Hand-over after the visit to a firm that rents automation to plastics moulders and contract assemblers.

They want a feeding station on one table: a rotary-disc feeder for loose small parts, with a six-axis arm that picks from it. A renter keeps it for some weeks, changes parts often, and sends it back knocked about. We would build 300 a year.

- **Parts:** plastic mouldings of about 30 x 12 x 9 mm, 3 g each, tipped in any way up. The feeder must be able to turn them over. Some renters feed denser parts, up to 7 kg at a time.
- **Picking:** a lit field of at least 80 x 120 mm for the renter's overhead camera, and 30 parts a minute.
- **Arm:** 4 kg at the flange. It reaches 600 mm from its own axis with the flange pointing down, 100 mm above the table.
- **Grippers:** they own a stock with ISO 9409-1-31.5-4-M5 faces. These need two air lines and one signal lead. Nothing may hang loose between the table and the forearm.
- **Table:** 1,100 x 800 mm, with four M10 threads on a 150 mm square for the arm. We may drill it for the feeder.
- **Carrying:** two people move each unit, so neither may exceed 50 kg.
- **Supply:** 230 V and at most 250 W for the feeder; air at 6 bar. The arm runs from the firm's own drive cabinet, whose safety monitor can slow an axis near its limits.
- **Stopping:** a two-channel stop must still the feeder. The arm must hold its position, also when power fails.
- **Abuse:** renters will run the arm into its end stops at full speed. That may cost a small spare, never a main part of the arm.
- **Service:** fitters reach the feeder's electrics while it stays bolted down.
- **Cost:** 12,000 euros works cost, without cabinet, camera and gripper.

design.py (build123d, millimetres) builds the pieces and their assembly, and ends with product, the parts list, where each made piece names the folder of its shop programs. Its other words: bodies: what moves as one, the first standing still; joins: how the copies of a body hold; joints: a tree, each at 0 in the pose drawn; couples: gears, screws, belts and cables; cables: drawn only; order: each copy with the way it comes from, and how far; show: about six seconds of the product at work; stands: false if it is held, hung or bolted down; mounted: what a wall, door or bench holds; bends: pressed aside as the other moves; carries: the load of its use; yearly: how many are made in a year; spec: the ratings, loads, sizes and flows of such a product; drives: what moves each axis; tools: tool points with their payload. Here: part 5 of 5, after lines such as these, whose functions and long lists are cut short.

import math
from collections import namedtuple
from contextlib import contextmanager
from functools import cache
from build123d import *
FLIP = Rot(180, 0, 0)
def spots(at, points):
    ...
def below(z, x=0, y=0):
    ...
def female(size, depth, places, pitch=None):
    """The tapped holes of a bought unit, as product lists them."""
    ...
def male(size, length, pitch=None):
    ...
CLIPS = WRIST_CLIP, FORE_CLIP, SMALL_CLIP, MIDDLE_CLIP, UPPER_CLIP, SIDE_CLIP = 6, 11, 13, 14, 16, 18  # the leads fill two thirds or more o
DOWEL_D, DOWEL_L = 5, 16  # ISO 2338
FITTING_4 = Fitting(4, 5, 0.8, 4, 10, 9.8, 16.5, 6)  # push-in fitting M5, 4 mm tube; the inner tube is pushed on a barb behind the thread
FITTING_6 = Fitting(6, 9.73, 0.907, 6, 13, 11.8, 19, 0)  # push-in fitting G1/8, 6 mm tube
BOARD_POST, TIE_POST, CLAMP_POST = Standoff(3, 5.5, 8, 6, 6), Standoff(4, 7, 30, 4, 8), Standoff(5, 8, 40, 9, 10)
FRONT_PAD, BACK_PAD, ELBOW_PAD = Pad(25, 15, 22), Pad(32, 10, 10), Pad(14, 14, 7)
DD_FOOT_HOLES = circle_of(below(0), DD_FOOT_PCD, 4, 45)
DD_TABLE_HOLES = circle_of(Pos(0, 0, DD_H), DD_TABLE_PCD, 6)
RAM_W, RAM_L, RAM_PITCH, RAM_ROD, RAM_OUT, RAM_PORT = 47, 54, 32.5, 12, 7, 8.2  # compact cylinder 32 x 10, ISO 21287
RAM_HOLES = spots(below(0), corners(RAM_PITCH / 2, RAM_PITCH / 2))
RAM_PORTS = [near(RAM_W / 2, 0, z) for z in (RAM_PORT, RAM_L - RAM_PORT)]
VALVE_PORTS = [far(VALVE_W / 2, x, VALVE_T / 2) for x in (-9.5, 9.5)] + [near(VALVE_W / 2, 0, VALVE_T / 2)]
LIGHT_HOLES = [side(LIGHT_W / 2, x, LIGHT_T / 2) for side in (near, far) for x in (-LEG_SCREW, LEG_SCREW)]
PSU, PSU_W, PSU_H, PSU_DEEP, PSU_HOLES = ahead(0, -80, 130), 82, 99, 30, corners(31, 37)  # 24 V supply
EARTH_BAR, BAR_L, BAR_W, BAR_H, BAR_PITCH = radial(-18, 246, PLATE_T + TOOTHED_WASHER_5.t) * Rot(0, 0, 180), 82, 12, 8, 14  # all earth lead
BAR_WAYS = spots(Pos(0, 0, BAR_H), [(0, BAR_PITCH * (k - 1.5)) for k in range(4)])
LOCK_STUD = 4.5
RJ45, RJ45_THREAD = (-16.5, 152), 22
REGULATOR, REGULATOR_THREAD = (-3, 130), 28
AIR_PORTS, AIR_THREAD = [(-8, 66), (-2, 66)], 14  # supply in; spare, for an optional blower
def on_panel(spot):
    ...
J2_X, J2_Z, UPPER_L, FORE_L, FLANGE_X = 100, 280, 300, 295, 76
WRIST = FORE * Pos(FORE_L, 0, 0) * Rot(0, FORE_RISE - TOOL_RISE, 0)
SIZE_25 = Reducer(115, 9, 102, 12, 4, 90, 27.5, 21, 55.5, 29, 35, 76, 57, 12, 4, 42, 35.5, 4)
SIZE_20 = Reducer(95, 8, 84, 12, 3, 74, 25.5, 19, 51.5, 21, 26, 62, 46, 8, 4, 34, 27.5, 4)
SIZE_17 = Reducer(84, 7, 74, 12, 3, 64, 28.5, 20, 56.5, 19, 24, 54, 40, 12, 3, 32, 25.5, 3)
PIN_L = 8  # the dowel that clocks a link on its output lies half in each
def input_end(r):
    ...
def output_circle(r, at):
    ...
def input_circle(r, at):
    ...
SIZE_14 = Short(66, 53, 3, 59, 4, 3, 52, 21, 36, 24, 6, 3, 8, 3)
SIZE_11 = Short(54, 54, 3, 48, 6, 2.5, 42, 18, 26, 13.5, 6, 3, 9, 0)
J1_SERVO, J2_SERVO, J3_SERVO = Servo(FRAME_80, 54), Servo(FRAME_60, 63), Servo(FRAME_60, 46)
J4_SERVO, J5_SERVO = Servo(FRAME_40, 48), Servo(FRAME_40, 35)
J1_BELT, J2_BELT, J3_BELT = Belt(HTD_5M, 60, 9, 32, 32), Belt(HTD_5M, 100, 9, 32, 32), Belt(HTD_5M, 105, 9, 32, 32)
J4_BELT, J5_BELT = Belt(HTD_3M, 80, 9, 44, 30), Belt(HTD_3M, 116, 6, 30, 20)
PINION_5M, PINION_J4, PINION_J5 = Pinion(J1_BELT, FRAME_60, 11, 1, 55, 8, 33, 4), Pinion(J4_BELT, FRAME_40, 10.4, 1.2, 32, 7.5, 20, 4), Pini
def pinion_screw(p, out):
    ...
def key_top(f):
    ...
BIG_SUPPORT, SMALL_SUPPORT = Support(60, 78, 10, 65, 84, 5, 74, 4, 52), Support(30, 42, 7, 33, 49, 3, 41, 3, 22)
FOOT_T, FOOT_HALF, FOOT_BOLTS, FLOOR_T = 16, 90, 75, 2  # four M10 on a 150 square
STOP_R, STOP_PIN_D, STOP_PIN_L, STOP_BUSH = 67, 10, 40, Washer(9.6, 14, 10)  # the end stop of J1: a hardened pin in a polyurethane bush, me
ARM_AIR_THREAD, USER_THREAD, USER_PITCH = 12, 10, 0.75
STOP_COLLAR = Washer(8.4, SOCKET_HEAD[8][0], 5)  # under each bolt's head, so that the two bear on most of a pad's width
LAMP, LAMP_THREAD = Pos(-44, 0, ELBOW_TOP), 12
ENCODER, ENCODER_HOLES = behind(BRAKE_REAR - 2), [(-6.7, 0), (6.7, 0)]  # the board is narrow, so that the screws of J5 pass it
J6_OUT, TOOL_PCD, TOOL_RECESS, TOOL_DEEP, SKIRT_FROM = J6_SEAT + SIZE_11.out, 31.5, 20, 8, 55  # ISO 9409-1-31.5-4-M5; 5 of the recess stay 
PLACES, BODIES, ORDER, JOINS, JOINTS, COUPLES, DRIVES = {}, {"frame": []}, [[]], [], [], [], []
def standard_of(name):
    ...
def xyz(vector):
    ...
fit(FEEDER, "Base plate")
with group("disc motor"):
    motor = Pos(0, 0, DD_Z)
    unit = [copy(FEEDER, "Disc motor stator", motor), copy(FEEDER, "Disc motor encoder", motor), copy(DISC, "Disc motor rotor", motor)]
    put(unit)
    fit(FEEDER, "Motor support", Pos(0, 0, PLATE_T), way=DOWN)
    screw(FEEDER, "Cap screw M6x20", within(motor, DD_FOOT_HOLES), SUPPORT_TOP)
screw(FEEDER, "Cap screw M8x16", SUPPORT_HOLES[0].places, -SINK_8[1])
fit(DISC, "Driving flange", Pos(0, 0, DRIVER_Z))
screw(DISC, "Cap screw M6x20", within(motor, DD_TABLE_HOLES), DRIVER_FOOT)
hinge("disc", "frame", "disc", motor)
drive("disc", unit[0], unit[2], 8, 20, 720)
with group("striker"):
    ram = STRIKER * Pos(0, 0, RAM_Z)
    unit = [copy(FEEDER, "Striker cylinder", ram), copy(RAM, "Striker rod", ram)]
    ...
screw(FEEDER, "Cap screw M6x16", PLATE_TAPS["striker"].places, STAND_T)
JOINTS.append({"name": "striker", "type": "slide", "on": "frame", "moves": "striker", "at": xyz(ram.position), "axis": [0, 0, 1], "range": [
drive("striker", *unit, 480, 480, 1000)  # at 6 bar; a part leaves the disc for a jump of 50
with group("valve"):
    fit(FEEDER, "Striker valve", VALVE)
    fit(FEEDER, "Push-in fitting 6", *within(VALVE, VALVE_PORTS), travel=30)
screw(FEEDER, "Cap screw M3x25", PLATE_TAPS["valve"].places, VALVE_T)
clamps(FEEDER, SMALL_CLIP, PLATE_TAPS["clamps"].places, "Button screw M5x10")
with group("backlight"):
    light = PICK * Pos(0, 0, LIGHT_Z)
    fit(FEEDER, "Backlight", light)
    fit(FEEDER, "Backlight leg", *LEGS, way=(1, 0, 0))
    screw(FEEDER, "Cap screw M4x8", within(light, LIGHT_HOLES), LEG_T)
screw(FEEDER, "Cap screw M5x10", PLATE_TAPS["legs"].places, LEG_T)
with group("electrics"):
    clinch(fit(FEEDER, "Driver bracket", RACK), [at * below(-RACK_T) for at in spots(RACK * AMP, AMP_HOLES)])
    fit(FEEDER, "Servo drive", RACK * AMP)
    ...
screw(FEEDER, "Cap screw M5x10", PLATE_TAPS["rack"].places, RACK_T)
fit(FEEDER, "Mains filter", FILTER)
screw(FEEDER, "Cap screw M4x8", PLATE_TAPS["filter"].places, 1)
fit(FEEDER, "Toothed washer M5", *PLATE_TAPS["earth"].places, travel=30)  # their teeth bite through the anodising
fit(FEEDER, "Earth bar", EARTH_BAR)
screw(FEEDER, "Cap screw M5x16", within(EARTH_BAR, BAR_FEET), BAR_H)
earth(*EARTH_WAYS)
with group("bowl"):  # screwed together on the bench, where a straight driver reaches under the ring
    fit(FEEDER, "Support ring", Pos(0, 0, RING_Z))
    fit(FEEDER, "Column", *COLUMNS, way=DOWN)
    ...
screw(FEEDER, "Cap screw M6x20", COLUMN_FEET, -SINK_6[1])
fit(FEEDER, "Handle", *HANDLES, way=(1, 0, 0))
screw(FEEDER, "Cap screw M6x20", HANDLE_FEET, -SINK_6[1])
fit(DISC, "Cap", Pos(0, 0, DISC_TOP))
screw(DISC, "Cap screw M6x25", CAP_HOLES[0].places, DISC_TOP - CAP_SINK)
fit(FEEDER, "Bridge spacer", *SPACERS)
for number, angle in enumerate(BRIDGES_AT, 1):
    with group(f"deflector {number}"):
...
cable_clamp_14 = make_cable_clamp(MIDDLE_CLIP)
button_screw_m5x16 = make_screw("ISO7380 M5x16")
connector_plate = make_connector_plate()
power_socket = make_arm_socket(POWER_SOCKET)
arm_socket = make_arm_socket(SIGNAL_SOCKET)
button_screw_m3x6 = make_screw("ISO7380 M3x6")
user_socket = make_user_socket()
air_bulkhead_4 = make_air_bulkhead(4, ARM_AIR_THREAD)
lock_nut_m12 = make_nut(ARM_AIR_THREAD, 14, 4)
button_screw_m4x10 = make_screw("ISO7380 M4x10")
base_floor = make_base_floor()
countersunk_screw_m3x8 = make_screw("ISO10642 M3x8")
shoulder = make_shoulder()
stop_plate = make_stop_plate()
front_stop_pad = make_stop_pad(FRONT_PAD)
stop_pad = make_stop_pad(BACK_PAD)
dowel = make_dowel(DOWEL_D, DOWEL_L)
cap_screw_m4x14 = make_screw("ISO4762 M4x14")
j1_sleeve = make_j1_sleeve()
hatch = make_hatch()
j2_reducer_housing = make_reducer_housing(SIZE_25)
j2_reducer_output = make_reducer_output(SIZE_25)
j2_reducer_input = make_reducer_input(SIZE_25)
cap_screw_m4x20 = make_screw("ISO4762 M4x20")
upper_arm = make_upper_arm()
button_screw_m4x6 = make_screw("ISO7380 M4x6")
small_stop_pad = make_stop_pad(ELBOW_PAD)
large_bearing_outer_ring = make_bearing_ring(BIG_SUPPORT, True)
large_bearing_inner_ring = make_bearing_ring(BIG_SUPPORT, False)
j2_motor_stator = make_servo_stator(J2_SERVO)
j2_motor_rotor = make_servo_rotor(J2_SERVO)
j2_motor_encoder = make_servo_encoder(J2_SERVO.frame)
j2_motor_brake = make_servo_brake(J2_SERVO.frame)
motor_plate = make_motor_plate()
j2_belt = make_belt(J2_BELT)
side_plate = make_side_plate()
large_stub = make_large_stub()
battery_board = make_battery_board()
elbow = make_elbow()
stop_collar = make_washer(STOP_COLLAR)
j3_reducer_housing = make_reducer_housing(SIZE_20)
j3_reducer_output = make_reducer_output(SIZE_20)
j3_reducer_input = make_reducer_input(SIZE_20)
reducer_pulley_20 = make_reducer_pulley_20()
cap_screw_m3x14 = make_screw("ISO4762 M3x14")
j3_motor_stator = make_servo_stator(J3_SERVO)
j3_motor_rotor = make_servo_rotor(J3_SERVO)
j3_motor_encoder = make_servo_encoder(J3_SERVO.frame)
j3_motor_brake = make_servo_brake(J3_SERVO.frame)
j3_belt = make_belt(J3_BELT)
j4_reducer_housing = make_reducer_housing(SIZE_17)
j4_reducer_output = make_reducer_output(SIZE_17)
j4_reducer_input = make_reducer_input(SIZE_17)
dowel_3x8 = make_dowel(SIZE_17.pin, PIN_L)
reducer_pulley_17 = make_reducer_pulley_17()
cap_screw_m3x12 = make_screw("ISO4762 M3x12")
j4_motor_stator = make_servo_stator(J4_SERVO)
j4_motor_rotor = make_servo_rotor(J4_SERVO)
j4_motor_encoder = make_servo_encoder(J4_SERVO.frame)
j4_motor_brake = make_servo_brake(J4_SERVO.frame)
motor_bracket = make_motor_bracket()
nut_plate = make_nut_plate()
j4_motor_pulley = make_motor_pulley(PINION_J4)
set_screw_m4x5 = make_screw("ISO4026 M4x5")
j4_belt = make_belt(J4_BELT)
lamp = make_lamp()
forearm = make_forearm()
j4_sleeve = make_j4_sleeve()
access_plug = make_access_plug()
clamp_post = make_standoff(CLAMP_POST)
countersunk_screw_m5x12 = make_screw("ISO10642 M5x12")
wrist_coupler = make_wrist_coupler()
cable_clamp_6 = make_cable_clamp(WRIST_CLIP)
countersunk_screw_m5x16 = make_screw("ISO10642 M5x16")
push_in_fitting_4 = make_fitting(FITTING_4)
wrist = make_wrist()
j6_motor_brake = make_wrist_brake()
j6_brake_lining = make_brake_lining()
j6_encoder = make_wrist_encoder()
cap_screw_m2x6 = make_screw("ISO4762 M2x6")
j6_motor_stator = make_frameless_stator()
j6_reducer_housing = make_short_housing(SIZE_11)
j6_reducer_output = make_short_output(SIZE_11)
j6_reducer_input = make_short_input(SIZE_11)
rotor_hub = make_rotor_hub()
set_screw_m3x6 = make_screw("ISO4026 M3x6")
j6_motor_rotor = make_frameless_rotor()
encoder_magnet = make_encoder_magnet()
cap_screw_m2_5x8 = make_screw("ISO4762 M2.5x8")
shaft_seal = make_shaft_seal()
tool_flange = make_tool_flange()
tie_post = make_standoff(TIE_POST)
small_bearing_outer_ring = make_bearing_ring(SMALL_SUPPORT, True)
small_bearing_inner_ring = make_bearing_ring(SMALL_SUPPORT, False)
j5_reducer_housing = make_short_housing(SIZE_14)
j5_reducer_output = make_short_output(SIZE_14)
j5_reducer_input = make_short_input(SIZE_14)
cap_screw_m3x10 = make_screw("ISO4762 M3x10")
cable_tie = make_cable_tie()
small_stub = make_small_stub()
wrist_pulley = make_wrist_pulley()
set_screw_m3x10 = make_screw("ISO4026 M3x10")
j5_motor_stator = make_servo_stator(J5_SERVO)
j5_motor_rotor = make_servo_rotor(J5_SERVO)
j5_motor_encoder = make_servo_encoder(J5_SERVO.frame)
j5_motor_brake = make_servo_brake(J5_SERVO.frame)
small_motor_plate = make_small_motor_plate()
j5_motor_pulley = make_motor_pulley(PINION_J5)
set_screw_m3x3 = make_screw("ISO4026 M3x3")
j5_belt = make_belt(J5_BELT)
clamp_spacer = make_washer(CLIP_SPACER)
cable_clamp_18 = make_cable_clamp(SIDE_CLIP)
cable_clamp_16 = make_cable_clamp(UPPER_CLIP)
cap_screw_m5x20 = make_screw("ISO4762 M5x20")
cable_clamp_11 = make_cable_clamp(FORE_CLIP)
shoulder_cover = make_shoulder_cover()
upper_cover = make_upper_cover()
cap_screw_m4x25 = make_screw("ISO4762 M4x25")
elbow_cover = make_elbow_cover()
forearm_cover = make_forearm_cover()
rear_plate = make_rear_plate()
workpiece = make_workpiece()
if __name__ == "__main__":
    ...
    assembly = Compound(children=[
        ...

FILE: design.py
        *[at * backlight for at in PLACES["Backlight"]],  # Backlight
        *[at * backlight_leg for at in PLACES["Backlight leg"]],  # Backlight leg
        *[at * cap_screw_m4x8 for at in PLACES["Cap screw M4x8"]],  # Cap screw M4x8
        *[at * cap_screw_m5x10 for at in PLACES["Cap screw M5x10"]],  # Cap screw M5x10
        *[at * driver_bracket for at in PLACES["Driver bracket"]],  # Driver bracket
        *[at * clinch_nut_m4 for at in PLACES["Clinch nut M4"]],  # Clinch nut M4
        *[at * servo_drive for at in PLACES["Servo drive"]],  # Servo drive
        *[at * cap_screw_m4x10 for at in PLACES["Cap screw M4x10"]],  # Cap screw M4x10
        *[at * power_supply for at in PLACES["Power supply"]],  # Power supply
        *[at * cap_screw_m3x6 for at in PLACES["Cap screw M3x6"]],  # Cap screw M3x6
        *[at * standoff for at in PLACES["Standoff"]],  # Standoff
        *[at * control_board for at in PLACES["Control board"]],  # Control board
        *[at * earth_lug for at in PLACES["Earth lug"]],  # Earth lug
        *[at * lock_washer_m5 for at in PLACES["Lock washer M5"]],  # Lock washer M5
        *[at * cap_screw_m5x8 for at in PLACES["Cap screw M5x8"]],  # Cap screw M5x8
        *[at * mains_filter for at in PLACES["Mains filter"]],  # Mains filter
        *[at * toothed_washer_m5 for at in PLACES["Toothed washer M5"]],  # Toothed washer M5
        *[at * earth_bar for at in PLACES["Earth bar"]],  # Earth bar
        *[at * cap_screw_m5x16 for at in PLACES["Cap screw M5x16"]],  # Cap screw M5x16
        *[at * support_ring for at in PLACES["Support ring"]],  # Support ring
        *[at * column for at in PLACES["Column"]],  # Column
        *[at * cap_screw_m6x25 for at in PLACES["Cap screw M6x25"]],  # Cap screw M6x25
        *[at * deck for at in PLACES["Deck"]],  # Deck
        *[at * window_frame for at in PLACES["Window frame"]],  # Window frame
        *[at * countersunk_screw_m4x8 for at in PLACES["Countersunk screw M4x8"]],  # Countersunk screw M4x8
        *[at * window for at in PLACES["Window"]],  # Window
        *[at * disc for at in PLACES["Disc"]],  # Disc
        *[at * right_rim for at in PLACES["Right rim"]],  # Right rim
        *[at * left_rim for at in PLACES["Left rim"]],  # Left rim
        *[at * rim_insert for at in PLACES["Rim insert"]],  # Rim insert
        *[at * cap_screw_m5x35 for at in PLACES["Cap screw M5x35"]],  # Cap screw M5x35
        *[at * cover_post for at in PLACES["Cover post"]],  # Cover post
        *[at * cap_screw_m6x70 for at in PLACES["Cap screw M6x70"]],  # Cap screw M6x70
        *[at * handle for at in PLACES["Handle"]],  # Handle
        *[at * cap for at in PLACES["Cap"]],  # Cap
        *[at * bridge_spacer for at in PLACES["Bridge spacer"]],  # Bridge spacer
        *[at * bridge for at in PLACES["Bridge"]],  # Bridge
        *[at * slider for at in PLACES["Slider"]],  # Slider
        *[at * cap_screw_m4x12 for at in PLACES["Cap screw M4x12"]],  # Cap screw M4x12
        *[at * button_screw_m4x8 for at in PLACES["Button screw M4x8"]],  # Button screw M4x8
        *[at * blade for at in PLACES["Blade"]],  # Blade
        *[at * cap_screw_m6x35 for at in PLACES["Cap screw M6x35"]],  # Cap screw M6x35
        *[at * back_wall for at in PLACES["Back wall"]],  # Back wall
        *[at * cover for at in PLACES["Cover"]],  # Cover
        *[at * washer_m6 for at in PLACES["Washer M6"]],  # Washer M6
        *[at * rear_skin for at in PLACES["Rear skin"]],  # Rear skin
        *[at * seam_strip for at in PLACES["Seam strip"]],  # Seam strip
        *[at * front_skin for at in PLACES["Front skin"]],  # Front skin
        *[at * button_screw_m5x12 for at in PLACES["Button screw M5x12"]],  # Button screw M5x12
        *[at * connection_panel for at in PLACES["Connection panel"]],  # Connection panel
        *[at * d_sub_socket for at in PLACES["D-sub socket"]],  # D-sub socket
        *[at * d_sub_plug for at in PLACES["D-sub plug"]],  # D-sub plug
        *[at * screw_lock for at in PLACES["Screw lock"]],  # Screw lock
        *[at * washer_m3 for at in PLACES["Washer M3"]],  # Washer M3
        *[at * mains_inlet for at in PLACES["Mains inlet"]],  # Mains inlet
        *[at * button_screw_m3x8 for at in PLACES["Button screw M3x8"]],  # Button screw M3x8
        *[at * network_socket for at in PLACES["Network socket"]],  # Network socket
        *[at * lock_nut_m22 for at in PLACES["Lock nut M22"]],  # Lock nut M22
        *[at * regulator for at in PLACES["Regulator"]],  # Regulator
        *[at * lock_nut_m28 for at in PLACES["Lock nut M28"]],  # Lock nut M28
        *[at * pressure_gauge for at in PLACES["Pressure gauge"]],  # Pressure gauge
        *[at * air_bulkhead_6 for at in PLACES["Air bulkhead 6"]],  # Air bulkhead 6
        *[at * lock_nut_m14 for at in PLACES["Lock nut M14"]],  # Lock nut M14
        *[at * nut_m5 for at in PLACES["Nut M5"]],  # Nut M5
        *[at * arm_base for at in PLACES["Arm base"]],  # Arm base
        *[at * stop_pin for at in PLACES["Stop pin"]],  # Stop pin
        *[at * stop_bush for at in PLACES["Stop bush"]],  # Stop bush
        *[at * j1_reducer_housing for at in PLACES["J1 reducer housing"]],  # J1 reducer housing
        *[at * j1_reducer_output for at in PLACES["J1 reducer output"]],  # J1 reducer output
        *[at * j1_reducer_input for at in PLACES["J1 reducer input"]],  # J1 reducer input
        *[at * dowel_4x8 for at in PLACES["Dowel 4x8"]],  # Dowel 4x8
        *[at * reducer_pulley_25 for at in PLACES["Reducer pulley 25"]],  # Reducer pulley 25
        *[at * cap_screw_m3x8 for at in PLACES["Cap screw M3x8"]],  # Cap screw M3x8
        *[at * cap_screw_m4x16 for at in PLACES["Cap screw M4x16"]],  # Cap screw M4x16
        *[at * j1_motor_stator for at in PLACES["J1 motor stator"]],  # J1 motor stator
        *[at * j1_motor_rotor for at in PLACES["J1 motor rotor"]],  # J1 motor rotor
        *[at * j1_motor_encoder for at in PLACES["J1 motor encoder"]],  # J1 motor encoder
        *[at * j1_motor_brake for at in PLACES["J1 motor brake"]],  # J1 motor brake
        *[at * base_motor_plate for at in PLACES["Base motor plate"]],  # Base motor plate
        *[at * cap_screw_m5x12 for at in PLACES["Cap screw M5x12"]],  # Cap screw M5x12
        *[at * motor_pulley_5m for at in PLACES["Motor pulley 5M"]],  # Motor pulley 5M
        *[at * set_screw_m4x8 for at in PLACES["Set screw M4x8"]],  # Set screw M4x8
        *[at * j1_belt for at in PLACES["J1 belt"]],  # J1 belt
        *[at * cable_clamp_14 for at in PLACES["Cable clamp 14"]],  # Cable clamp 14
        *[at * button_screw_m5x16 for at in PLACES["Button screw M5x16"]],  # Button screw M5x16
        *[at * connector_plate for at in PLACES["Connector plate"]],  # Connector plate
        *[at * power_socket for at in PLACES["Power socket"]],  # Power socket
        *[at * arm_socket for at in PLACES["Arm socket"]],  # Arm socket
        *[at * button_screw_m3x6 for at in PLACES["Button screw M3x6"]],  # Button screw M3x6
        *[at * user_socket for at in PLACES["User socket"]],  # User socket
        *[at * air_bulkhead_4 for at in PLACES["Air bulkhead 4"]],  # Air bulkhead 4
        *[at * lock_nut_m12 for at in PLACES["Lock nut M12"]],  # Lock nut M12
        *[at * button_screw_m4x10 for at in PLACES["Button screw M4x10"]],  # Button screw M4x10
        *[at * base_floor for at in PLACES["Base floor"]],  # Base floor
        *[at * countersunk_screw_m3x8 for at in PLACES["Countersunk screw M3x8"]],  # Countersunk screw M3x8
        *[at * shoulder for at in PLACES["Shoulder"]],  # Shoulder
        *[at * stop_plate for at in PLACES["Stop plate"]],  # Stop plate
        *[at * front_stop_pad for at in PLACES["Front stop pad"]],  # Front stop pad
        *[at * stop_pad for at in PLACES["Stop pad"]],  # Stop pad
        *[at * dowel for at in PLACES["Dowel"]],  # Dowel
        *[at * cap_screw_m4x14 for at in PLACES["Cap screw M4x14"]],  # Cap screw M4x14
        *[at * j1_sleeve for at in PLACES["J1 sleeve"]],  # J1 sleeve
        *[at * hatch for at in PLACES["Hatch"]],  # Hatch
        *[at * j2_reducer_housing for at in PLACES["J2 reducer housing"]],  # J2 reducer housing
        *[at * j2_reducer_output for at in PLACES["J2 reducer output"]],  # J2 reducer output
        *[at * j2_reducer_input for at in PLACES["J2 reducer input"]],  # J2 reducer input
        *[at * cap_screw_m4x20 for at in PLACES["Cap screw M4x20"]],  # Cap screw M4x20
        *[at * upper_arm for at in PLACES["Upper arm"]],  # Upper arm
        *[at * button_screw_m4x6 for at in PLACES["Button screw M4x6"]],  # Button screw M4x6
        *[at * small_stop_pad for at in PLACES["Small stop pad"]],  # Small stop pad
        *[at * large_bearing_outer_ring for at in PLACES["Large bearing outer ring"]],  # Large bearing outer ring
        *[at * large_bearing_inner_ring for at in PLACES["Large bearing inner ring"]],  # Large bearing inner ring
        *[at * j2_motor_stator for at in PLACES["J2 motor stator"]],  # J2 motor stator
        *[at * j2_motor_rotor for at in PLACES["J2 motor rotor"]],  # J2 motor rotor
        *[at * j2_motor_encoder for at in PLACES["J2 motor encoder"]],  # J2 motor encoder
        *[at * j2_motor_brake for at in PLACES["J2 motor brake"]],  # J2 motor brake
        *[at * motor_plate for at in PLACES["Motor plate"]],  # Motor plate
        *[at * j2_belt for at in PLACES["J2 belt"]],  # J2 belt
        *[at * side_plate for at in PLACES["Side plate"]],  # Side plate
        *[at * large_stub for at in PLACES["Large stub"]],  # Large stub
        *[at * battery_board for at in PLACES["Battery board"]],  # Battery board
        *[at * elbow for at in PLACES["Elbow"]],  # Elbow
        *[at * stop_collar for at in PLACES["Stop collar"]],  # Stop collar
        *[at * j3_reducer_housing for at in PLACES["J3 reducer housing"]],  # J3 reducer housing
        *[at * j3_reducer_output for at in PLACES["J3 reducer output"]],  # J3 reducer output
        *[at * j3_reducer_input for at in PLACES["J3 reducer input"]],  # J3 reducer input
        *[at * reducer_pulley_20 for at in PLACES["Reducer pulley 20"]],  # Reducer pulley 20
        *[at * cap_screw_m3x14 for at in PLACES["Cap screw M3x14"]],  # Cap screw M3x14
        *[at * j3_motor_stator for at in PLACES["J3 motor stator"]],  # J3 motor stator
        *[at * j3_motor_rotor for at in PLACES["J3 motor rotor"]],  # J3 motor rotor
        *[at * j3_motor_encoder for at in PLACES["J3 motor encoder"]],  # J3 motor encoder
        *[at * j3_motor_brake for at in PLACES["J3 motor brake"]],  # J3 motor brake
        *[at * j3_belt for at in PLACES["J3 belt"]],  # J3 belt
        *[at * j4_reducer_housing for at in PLACES["J4 reducer housing"]],  # J4 reducer housing
        *[at * j4_reducer_output for at in PLACES["J4 reducer output"]],  # J4 reducer output
        *[at * j4_reducer_input for at in PLACES["J4 reducer input"]],  # J4 reducer input
        *[at * dowel_3x8 for at in PLACES["Dowel 3x8"]],  # Dowel 3x8
        *[at * reducer_pulley_17 for at in PLACES["Reducer pulley 17"]],  # Reducer pulley 17
        *[at * cap_screw_m3x12 for at in PLACES["Cap screw M3x12"]],  # Cap screw M3x12
        *[at * j4_motor_stator for at in PLACES["J4 motor stator"]],  # J4 motor stator
        *[at * j4_motor_rotor for at in PLACES["J4 motor rotor"]],  # J4 motor rotor
        *[at * j4_motor_encoder for at in PLACES["J4 motor encoder"]],  # J4 motor encoder
        *[at * j4_motor_brake for at in PLACES["J4 motor brake"]],  # J4 motor brake
        *[at * motor_bracket for at in PLACES["Motor bracket"]],  # Motor bracket
        *[at * nut_plate for at in PLACES["Nut plate"]],  # Nut plate
        *[at * j4_motor_pulley for at in PLACES["J4 motor pulley"]],  # J4 motor pulley
        *[at * set_screw_m4x5 for at in PLACES["Set screw M4x5"]],  # Set screw M4x5
        *[at * j4_belt for at in PLACES["J4 belt"]],  # J4 belt
        *[at * lamp for at in PLACES["Lamp"]],  # Lamp
        *[at * forearm for at in PLACES["Forearm"]],  # Forearm
        *[at * j4_sleeve for at in PLACES["J4 sleeve"]],  # J4 sleeve
        *[at * access_plug for at in PLACES["Access plug"]],  # Access plug
        *[at * clamp_post for at in PLACES["Clamp post"]],  # Clamp post
        *[at * countersunk_screw_m5x12 for at in PLACES["Countersunk screw M5x12"]],  # Countersunk screw M5x12
        *[at * wrist_coupler for at in PLACES["Wrist coupler"]],  # Wrist coupler
        *[at * cable_clamp_6 for at in PLACES["Cable clamp 6"]],  # Cable clamp 6
        *[at * countersunk_screw_m5x16 for at in PLACES["Countersunk screw M5x16"]],  # Countersunk screw M5x16
        *[at * push_in_fitting_4 for at in PLACES["Push-in fitting 4"]],  # Push-in fitting 4
        *[at * wrist for at in PLACES["Wrist"]],  # Wrist
        *[at * j6_motor_brake for at in PLACES["J6 motor brake"]],  # J6 motor brake
        *[at * j6_brake_lining for at in PLACES["J6 brake lining"]],  # J6 brake lining
        *[at * j6_encoder for at in PLACES["J6 encoder"]],  # J6 encoder
        *[at * cap_screw_m2x6 for at in PLACES["Cap screw M2x6"]],  # Cap screw M2x6
        *[at * j6_motor_stator for at in PLACES["J6 motor stator"]],  # J6 motor stator
        *[at * j6_reducer_housing for at in PLACES["J6 reducer housing"]],  # J6 reducer housing
        *[at * j6_reducer_output for at in PLACES["J6 reducer output"]],  # J6 reducer output
        *[at * j6_reducer_input for at in PLACES["J6 reducer input"]],  # J6 reducer input
        *[at * rotor_hub for at in PLACES["Rotor hub"]],  # Rotor hub
        *[at * set_screw_m3x6 for at in PLACES["Set screw M3x6"]],  # Set screw M3x6
        *[at * j6_motor_rotor for at in PLACES["J6 motor rotor"]],  # J6 motor rotor
        *[at * encoder_magnet for at in PLACES["Encoder magnet"]],  # Encoder magnet
        *[at * cap_screw_m2_5x8 for at in PLACES["Cap screw M2.5x8"]],  # Cap screw M2.5x8
        *[at * shaft_seal for at in PLACES["Shaft seal"]],  # Shaft seal
        *[at * tool_flange for at in PLACES["Tool flange"]],  # Tool flange
        *[at * tie_post for at in PLACES["Tie post"]],  # Tie post
        *[at * small_bearing_outer_ring for at in PLACES["Small bearing outer ring"]],  # Small bearing outer ring
        *[at * small_bearing_inner_ring for at in PLACES["Small bearing inner ring"]],  # Small bearing inner ring
        *[at * j5_reducer_housing for at in PLACES["J5 reducer housing"]],  # J5 reducer housing
        *[at * j5_reducer_output for at in PLACES["J5 reducer output"]],  # J5 reducer output
        *[at * j5_reducer_input for at in PLACES["J5 reducer input"]],  # J5 reducer input
        *[at * cap_screw_m3x10 for at in PLACES["Cap screw M3x10"]],  # Cap screw M3x10
        *[at * cable_tie for at in PLACES["Cable tie"]],  # Cable tie
        *[at * small_stub for at in PLACES["Small stub"]],  # Small stub
        *[at * wrist_pulley for at in PLACES["Wrist pulley"]],  # Wrist pulley
        *[at * set_screw_m3x10 for at in PLACES["Set screw M3x10"]],  # Set screw M3x10
        *[at * j5_motor_stator for at in PLACES["J5 motor stator"]],  # J5 motor stator
        *[at * j5_motor_rotor for at in PLACES["J5 motor rotor"]],  # J5 motor rotor
        *[at * j5_motor_encoder for at in PLACES["J5 motor encoder"]],  # J5 motor encoder
        *[at * j5_motor_brake for at in PLACES["J5 motor brake"]],  # J5 motor brake
        *[at * small_motor_plate for at in PLACES["Small motor plate"]],  # Small motor plate
        *[at * j5_motor_pulley for at in PLACES["J5 motor pulley"]],  # J5 motor pulley
        *[at * set_screw_m3x3 for at in PLACES["Set screw M3x3"]],  # Set screw M3x3
        *[at * j5_belt for at in PLACES["J5 belt"]],  # J5 belt
        *[at * clamp_spacer for at in PLACES["Clamp spacer"]],  # Clamp spacer
        *[at * cable_clamp_18 for at in PLACES["Cable clamp 18"]],  # Cable clamp 18
        *[at * cable_clamp_16 for at in PLACES["Cable clamp 16"]],  # Cable clamp 16
        *[at * cap_screw_m5x20 for at in PLACES["Cap screw M5x20"]],  # Cap screw M5x20
        *[at * cable_clamp_11 for at in PLACES["Cable clamp 11"]],  # Cable clamp 11
        *[at * shoulder_cover for at in PLACES["Shoulder cover"]],  # Shoulder cover
        *[at * upper_cover for at in PLACES["Upper cover"]],  # Upper cover
        *[at * cap_screw_m4x25 for at in PLACES["Cap screw M4x25"]],  # Cap screw M4x25
        *[at * elbow_cover for at in PLACES["Elbow cover"]],  # Elbow cover
        *[at * forearm_cover for at in PLACES["Forearm cover"]],  # Forearm cover
        *[at * rear_plate for at in PLACES["Rear plate"]],  # Rear plate
        *[at * workpiece for at in PLACES["Workpiece"]],  # Workpiece
    ])


def made(material, finish):
    return {"material": material, "finish": finish}


def bought(name, finish, material, grams, threads=()):
    return {"bought": name, "finish": finish, "material": material, "grams": grams, **({"threads": list(threads)} if threads else {})}


def hollow_pieces(joint, r, name, grams):
    name = f"strain wave reducer, hollow unit {name}, bore {r.bore}, long output spigot"
    return {
        f"{joint} reducer housing": bought(name, "steel", "steel", grams[0]),
        f"{joint} reducer output": bought(name, "steel", "steel", grams[1], female(r.out_size, 2 * r.out_size, output_circle(r, Pos(0, 0, r.out)))),
        f"{joint} reducer input": bought(name, "steel", "steel", grams[2], female(3, 4.8, input_circle(r, below(input_end(r))))),
    }


def short_pieces(joint, s, name, grams):
    name = f"strain wave reducer, short unit {name}, long output spigot"
    return {
        f"{joint} reducer housing": bought(name, "steel", "steel", grams[0]),
        f"{joint} reducer output": bought(name, "steel", "steel", grams[1], female(s.out_size, 2 * s.out_size, output_circle(s, Pos(0, 0, s.out)))),
        f"{joint} reducer input": bought(name, "steel", "steel", grams[2]),
    }


def servo_pieces(joint, s, rating, grams):
    name = f"AC servo motor {s.frame.w} mm, 200 V, {rating}, 6000 rpm, 17-bit absolute encoder, 24 V brake"
    parts = {"stator": "black paint", "rotor": "steel", "encoder": "black plastic", "brake": "black paint"}
    return {f"{joint} motor {part}": bought(name, finish, "plastic" if part == "encoder" else "steel", mass) for (part, finish), mass in zip(parts.items(), grams)}


def pulley_piece(p, name, grams):
    return bought(name, "aluminium", "aluminium", grams, female(p.screw, p.hub_d / 2 - key_top(p.frame), [pinion_screw(p, p.hub_d / 2)]))


def belt_piece(b, grams):
    return {**bought(f"timing belt HTD {b.teeth * b.tooth.pitch}-{b.tooth.pitch}M-{b.width}", "black rubber", "rubber", grams), "flexible": True}


def bearing_pieces(name, s, rating, grams):
    sold = f"thin section bearing {s.bore} x {s.od} x {s.width}, radial, {rating}"
    return {f"{name} {ring} ring": bought(sold, "steel", "steel", mass) for ring, mass in zip(("outer", "inner"), grams)}


def standoff_piece(s, grams):
    return bought(f"hexagon standoff M{s.size} x {s.high}, male-female", "nickel", "brass", grams, male(s.size, s.stud) + female(s.size, s.thread, [Pos(0, 0, s.high)]))


def pad_piece(p, hardness, grams):
    return bought(f"polyurethane buffer pad {p.long} x {p.wide} x {p.thick}, {hardness}", "black rubber", "rubber", grams)


def lock_nut(d, pitch, high, grams):
    return bought(f"panel lock nut M{d} x {pitch}", "nickel", "brass", grams, female(d, high, [Pos(0, 0, high)], pitch))


AL, CAST, INOX, HARD_INOX, STEEL, POM = "aluminium 6061-T6", "aluminium A356", "stainless steel 304", "stainless spring steel 301", "steel DC01", "acetal (POM)"
ANODISED, BRUSHED, WHITE, ARM_PAINT, ARM_PLASTIC = "aluminium", "stainless steel", "#f4f4f2 plastic", "#e2e2e0 paint", "#e2e2e0 plastic"
DD_NAME = "direct-drive servo motor 170 mm, 200 V, 8 N m rated, 20 N m peak, 150 rpm, with crossed roller bearing and absolute encoder"
RAM_NAME, J6_NAME = "compact air cylinder 32 x 10, double acting, inside thread M8", "frameless motor 40 x 8, 48 V, 0.06 N m/A, 2.2 ohm, 0.1 N m rated, 0.28 N m peak"
BRAKE_NAME = "spring-applied brake 28 x 14, 24 V 3 W, 0.1 N m"

G_EIGHTH = (FITTING_6.thread, 7)
PIECES = {
    "Base plate": made(AL, ANODISED),
    "Motor support": made(AL, ANODISED),
    "Driving flange": made(AL, ANODISED),
    "Disc": made("fabric", "#f0f0ee rubber"),  # two-ply polyester conveyor belting with a thin translucent face; its bare woven back slides on the deck, with 3.3 N m of drag at full load
    "Cap": made(AL, ANODISED),
    "Striker bracket": made("mild steel S235", "zinc steel"),
    "Striker head": {**made(POM, WHITE), "threads": male(8, 12)},
    "Backlight leg": made(STEEL, "zinc steel"),
    "Driver bracket": made(STEEL, "zinc steel"),
    "Control board": made("FR4", "green"),
    "Column": made(AL, "aluminium"),  # left bare: it earths the front skin
    "Support ring": made(AL, ANODISED),
    "Deck": made("aluminium 5052-H32", ANODISED),
    "Window frame": made(INOX, BRUSHED),
    "Window": made("acrylic", "clear"),
    "Right rim": made(POM, WHITE),
    "Left rim": made(POM, WHITE),
    "Rim insert": made(POM, WHITE),
    "Cover post": made(INOX, BRUSHED),
    "Back wall": made(INOX, BRUSHED),
    "Cover": made(POM, WHITE),
    "Bridge spacer": made(POM, WHITE),
    "Bridge": made(INOX, BRUSHED),
    "Slider": made(AL, ANODISED),
    "Blade": made(HARD_INOX, BRUSHED),
    "Rear skin": made(INOX, BRUSHED),
    "Front skin": made(INOX, BRUSHED),
    "Seam strip": made(INOX, BRUSHED),
    "Connection panel": made(INOX, BRUSHED),
    "Handle": made(INOX, "chrome"),
    "Arm base": made(CAST, ARM_PAINT),
    "Base floor": made("aluminium 5052-H32", ANODISED),
    "Connector plate": made(INOX, BRUSHED),
    "Shoulder": made(CAST, ARM_PAINT),
    "Side plate": made(CAST, ARM_PAINT),
    "Hatch": made("aluminium 5052-H32", ARM_PAINT),
    "Battery board": made("FR4", "green"),
    "Upper arm": made(CAST, ARM_PAINT),
    "Elbow": made(CAST, ARM_PAINT),
    "Rear plate": made("aluminium 5052-H32", ARM_PAINT),
    "Forearm": made(CAST, ARM_PAINT),
    "Wrist": made(CAST, "#b9b7b2 paint"),
    "Tool flange": made("stainless steel 303", BRUSHED),
    "Rotor hub": made(AL, ANODISED),
    "Shoulder cover": made("ABS", ARM_PLASTIC),
    "Upper cover": made("ABS", ARM_PLASTIC),
    "Elbow cover": made("ABS", ARM_PLASTIC),
    "Forearm cover": made("ABS", ARM_PLASTIC),
    "Stop plate": made("mild steel S235", "zinc steel"),
    "Base motor plate": made("mild steel S235", "zinc steel"),
    "Motor plate": made("mild steel S235", "zinc steel"),
    "Small motor plate": made("mild steel S235", "zinc steel"),
    "Motor bracket": made(STEEL, "zinc steel"),
    "Nut plate": made(STEEL, "zinc steel"),
    "Reducer pulley 25": made(AL, ANODISED),
    "Reducer pulley 20": made(AL, ANODISED),
    "Reducer pulley 17": made(AL, ANODISED),
    "Wrist pulley": made(AL, ANODISED),
    "Large stub": made(AL, ANODISED),
    "Small stub": made(AL, ANODISED),
    "J1 sleeve": made(AL, ANODISED),
    "J4 sleeve": made(AL, ANODISED),
    "Disc motor stator": bought(DD_NAME, "black paint", "steel", 4800, female(6, 12, DD_FOOT_HOLES)),
    "Disc motor encoder": bought(DD_NAME, "black plastic", "aluminium", 200),
    "Disc motor rotor": bought(DD_NAME, "steel", "steel", 4000, female(6, 11, DD_TABLE_HOLES)),
    "Striker cylinder": bought(RAM_NAME, "aluminium", "aluminium", 261, female(6, 12, RAM_HOLES) + female(*G_EIGHTH, RAM_PORTS, FITTING_6.pitch)),
    "Striker rod": bought(RAM_NAME, "steel", "steel", 38, female(8, 14, [Pos(0, 0, RAM_L + RAM_OUT)])),
    "Striker valve": bought("pneumatic solenoid valve 5/2, G1/8, 24 V DC, 2.5 W", "aluminium", "aluminium", 121, female(*G_EIGHTH, VALVE_PORTS, FITTING_6.pitch)),
    "Push-in fitting 6": bought("push-in fitting G1/8, 6 mm tube", "nickel", "brass", 14, male(FITTING_6.thread, FITTING_6.length, FITTING_6.pitch)),
    "Push-in fitting 4": bought("push-in fitting M5, 4 mm tube, with a barb for the inner tube", "nickel", "brass", 7.6, male(FITTING_4.thread, FITTING_4.length)),
    "Backlight": bought("LED backlight panel 120 x 170, 24 V 12 W", "white plastic", "aluminium", 450, female(4, 8, LIGHT_HOLES)),
    "Servo drive": bought("servo drive 110 to 230 V, 400 W, 2.8 A rated, 8.5 A peak, Ethernet, two-channel safe torque off", "dark grey plastic", "plastic", 900),
    "Power supply": bought("chassis switch-mode supply, 100 to 240 V AC in, 24 V DC 2.2 A out, 50 W", "aluminium", "aluminium", 230, female(3, 4, [at * FLIP for at in spots(Pos(), PSU_HOLES)])),
    "Mains filter": bought("mains filter 250 V 6 A", "zinc steel", "steel", 110),
    "Earth lug": bought("ring terminal M5, 1.5 mm2", "tin", "copper", 2),
    "Earth bar": bought("brass earth bar 12 x 8, four ways M5", "brass", "brass", 58, female(5, BAR_H, BAR_WAYS)),
    "Standoff": standoff_piece(BOARD_POST, 1.8),
    "Tie post": standoff_piece(TIE_POST, 10),
    "Clamp post": standoff_piece(CLAMP_POST, 18),
    "D-sub socket": bought("D-sub socket, 15 poles, 5 A", "nickel", "steel", 9),
    "D-sub plug": bought("D-sub plug, 15 pins, 5 A", "nickel", "steel", 9),
    "Screw lock": bought("D-sub screw lock, inside thread 4-40 UNC, stud M3", "nickel", "brass", 0.8, male(3, LOCK_STUD)),
    "Mains inlet": bought("power entry module IEC 60320 C14, two-pole switch, fuse T 4 A, 250 V", "black plastic", "plastic", 30),
    "Network socket": bought("RJ45 panel feed-through socket, M22", "black plastic", "plastic", 25, male(RJ45_THREAD, 20, 1.5)),
    "Regulator": bought("air pressure regulator 0.5 to 7 bar, panel mounted, 6 mm tube, gauge port", "white plastic", "plastic", 130, [{**male(REGULATOR_THREAD, 8, 1)[0], "from": [0, 0, 8], "to": [0, 0, -3]}]),
    "Pressure gauge": bought("digital pressure gauge 10 bar, 24 V DC, 4 mm tube, snap-in", "dark grey plastic", "plastic", 45),
    "Air bulkhead 6": bought("push-in bulkhead union M14, 6 mm tube", "black plastic", "brass", 26, male(AIR_THREAD, 16, 1)),
    "Air bulkhead 4": bought("push-in bulkhead union M12, 4 mm tube", "nickel", "brass", 20, male(ARM_AIR_THREAD, 16, 1)),
    "Lock nut M12": lock_nut(ARM_AIR_THREAD, 1, 4, 1.9),
    "Lock nut M14": lock_nut(AIR_THREAD, 1, 4, 3.2),
    "Lock nut M22": lock_nut(RJ45_THREAD, 1.5, 5, 10),
    "Lock nut M28": {**lock_nut(REGULATOR_THREAD, 1, 6, 4), "finish": "white plastic", "material": "plastic"},
    "Power socket": bought("circular flange connector MIL-DTL-26482, shell 24, 31 poles, 13 A, keyed", "nickel", "aluminium", 55),
    "Arm socket": bought("circular flange connector MIL-DTL-26482, shell 18, 32 poles, 7.5 A, keyed", "nickel", "aluminium", 30),
    "Wrist coupler": bought("wire-to-wire coupler, 6 poles in two rows at 2.5, 5 A, latched, in three keyings, on an adhesive foot", "white plastic", "PA6", 2),
    "User socket": bought("circular panel connector M8, 4 poles, keyed", "nickel", "brass", 7, male(USER_THREAD, 7, USER_PITCH)),
    "Lamp": bought("domed LED pilot light M12, 24 V DC 20 mA, red", "#d8321a plastic", "plastic", 6, male(LAMP_THREAD, 14, 1)),
    "Access plug": {**bought("ribbed plug for a 47 mm bore", ARM_PLASTIC, "LDPE", 5), "flexible": True},
    "Shaft seal": bought("shaft seal 50 x 62 x 5, NBR", "black rubber", "rubber NBR", 8),
    "J6 motor stator": bought(J6_NAME, "copper", "steel", 59.5),
    "J6 motor rotor": bought(J6_NAME, "steel", "steel", 22.4),
    "J6 motor brake": bought(BRAKE_NAME, "black paint", "steel", 46, female(2, 5.5, spots(ENCODER, ENCODER_HOLES))),
    "J6 brake lining": bought(BRAKE_NAME, "dark grey plastic", "plastic", 1.2),
    "J6 encoder": bought("magnetic encoder board, on axis, 17 bit, multi-turn, 5 V", "green plastic", "FR4", 0.6),
    "Encoder magnet": bought("diametric magnet 6 x 2.5", "nickel", "steel", 0.5),
    **hollow_pieces("J1", SIZE_25, "25, 80 to 1, 63 N m", (1428, 420, 200)),
    **hollow_pieces("J2", SIZE_25, "25, high torque, 100 to 1, 87 N m", (1428, 420, 200)),
    **hollow_pieces("J3", SIZE_20, "20, 80 to 1, 34 N m", (938, 276, 120)),
    **hollow_pieces("J4", SIZE_17, "17, 50 to 1, 16 N m", (680, 200, 120)),
    **short_pieces("J5", SIZE_14, "14, 50 to 1, 5.4 N m", (190, 80, 30)),
    **short_pieces("J6", SIZE_11, "11, 50 to 1, 3.5 N m", (115, 40, 15)),
    **servo_pieces("J1", J1_SERVO, "400 W, 1.27 N m", (960, 420, 90, 530)),
    **servo_pieces("J2", J2_SERVO, "400 W, 1.27 N m", (780, 360, 70, 430)),
    **servo_pieces("J3", J3_SERVO, "200 W, 0.64 N m", (520, 250, 70, 430)),
    **servo_pieces("J4", J4_SERVO, "100 W, 0.32 N m", (290, 100, 30, 190)),
    **servo_pieces("J5", J5_SERVO, "50 W, 0.16 N m", (200, 70, 30, 190)),
    "Motor pulley 5M": pulley_piece(PINION_5M, "timing pulley HTD 5M, 32 teeth, bore 14, keyed", 70),
    "J4 motor pulley": pulley_piece(PINION_J4, "timing pulley HTD 3M, 30 teeth, bore 8, keyed", 24),
    "J5 motor pulley": pulley_piece(PINION_J5, "timing pulley HTD 3M, 20 teeth, bore 8, keyed", 9),
    **{f"J{k} belt": belt_piece(b, grams) for k, (b, grams) in enumerate(((J1_BELT, 10), (J2_BELT, 17), (J3_BELT, 18), (J4_BELT, 5), (J5_BELT, 5)), 1)},
    **bearing_pieces("Large bearing", BIG_SUPPORT, "11.4 kN", (61, 43)),
    **bearing_pieces("Small bearing", SMALL_SUPPORT, "4.5 kN", (15, 10)),
    "Dowel": {"bought": f"ISO2338 {DOWEL_D}x{DOWEL_L}"},
    **{f"Dowel {d}x{PIN_L}": {"bought": f"ISO2338 {d}x{PIN_L}"} for d in (3, 4)},
    "Stop pin": bought(f"hardened dowel pin ISO 8734, {STOP_PIN_D} m6 x {STOP_PIN_L}", "steel", "steel", 24.5),
    "Stop bush": bought("polyurethane bush 10 x 14 x 10, 90 Shore A", "black rubber", "rubber", 0.9),
    "Front stop pad": pad_piece(FRONT_PAD, "90 Shore A", 9.9),
    "Stop pad": pad_piece(BACK_PAD, "60 Shore D", 3.8),
    "Small stop pad": pad_piece(ELBOW_PAD, "60 Shore D", 1.6),
    "Stop collar": bought(f"steel round spacer M8 x {STOP_COLLAR.t}, plain, outside {STOP_COLLAR.d}", "zinc steel", "steel", 3),
    "Washer M3": {"bought": "ISO7089 M3"},
    "Washer M6": {"bought": "ISO7089 M6"},
    "Lock washer M5": bought("spring lock washer M5, DIN 127 B, 5.1 x 9.2 x 1.2", "zinc steel", "steel", 0.4),
    "Toothed washer M5": bought("toothed lock washer M5, DIN 6798 A, 5.3 x 10 x 0.6", "zinc steel", "steel", 0.25),
    "Clamp spacer": bought("aluminium round spacer M5 x 8, plain, outside 10", "aluminium", "aluminium", 1.2),
    **{f"Cable clamp {d}": bought(f"nylon P-clip {d} mm, 12 wide, M5, black", "black plastic", "PA6", d / 10) for d in CLIPS},
    "Cable tie": {**bought("nylon cable tie, 2.5 wide", "black plastic", "PA6", 0.2), "flexible": True},
    "Nut M5": {"bought": "ISO4032 M5"},
    "Clinch nut M4": {"bought": "CLINCH M4"},  # the hardened grade for stainless sheet
    **{name: {"bought": standard_of(name), "finish": "zinc steel"} for name in PLACES if " screw M" in name},
    "Workpiece": {**bought("moulded part being fed, 30 x 12 x 9", "#0c8fe6 plastic", "PP", 3), "prop": True},
}
for name, piece in PIECES.items():
    if "bought" not in piece:
        piece["folder"] = name.lower().replace(" ", "_")

product = {
    "name": "Flexible feeding workstation: rotary-disc feeder with six-axis picking arm",
    "yearly": 300,
    "pieces": PIECES,
    "bodies": BODIES,
    "joins": JOINS,
    "joints": JOINTS,
    "couples": COUPLES,
    "drives": DRIVES,
    "tools": [{"on": "Tool flange-1", "at": xyz((WRIST * Pos(FLANGE_X, 0)).position), "payload_kg": 4}],
    "bends": [["Disc-1", "Striker head-1"]],
    "cables": CABLES,
    "order": ORDER[0],
    "show": [
        {"move": {"disc": -6, "striker": 4}, "seconds": 0.3},
        {"move": {"disc": 6, "striker": 0}, "seconds": 0.3},
        {"move": {"disc": 0, "J1": -16, "J2": 57, "J3": -34, "J4": 4, "J5": 45}, "seconds": 1.2},
        {"move": {"J2": 63, "J3": -27, "J5": 31, "J6": 90}, "seconds": 0.8},
        {"move": {"J2": 35, "J3": -35, "J5": 68}, "seconds": 0.7},
        {"move": {"J1": 80, "J2": 60, "J3": -55, "J4": 90, "J5": 50, "J6": -270}, "seconds": 1.4},
        {"move": {"J1": 0, "J2": 20, "J3": -25, "J4": 0, "J5": 0, "J6": 0}, "seconds": 1},
        {"move": {"J2": 0, "J3": 0}, "seconds": 0.4},
    ],
    "carries": [{"on": ["Disc-1"], "newtons": 70}],
    "stands": False,
    "mounted": ["Base plate-1", "Arm base-1"],
    "spec": {
        "grams": 69000,
        "volts": 230,
        "watts": 250,  # the feeder's; the arm is fed by its own cabinet
        "flows": [{"of": "air", "bar": 6, "in": xyz(on_panel(AIR_PORTS[0]).position), "out": xyz((ram * RAM_PORTS[0]).position), "bore": 4}],
        "mates": [["Tool flange-1", f"PCD {TOOL_PCD}"], ["Arm base-1", f"holes {2 * FOOT_BOLTS}"]],
        "loads": [{"on": "Tool flange-1", "newtons": 40, "way": [0, 0, -1]}],
    },
}
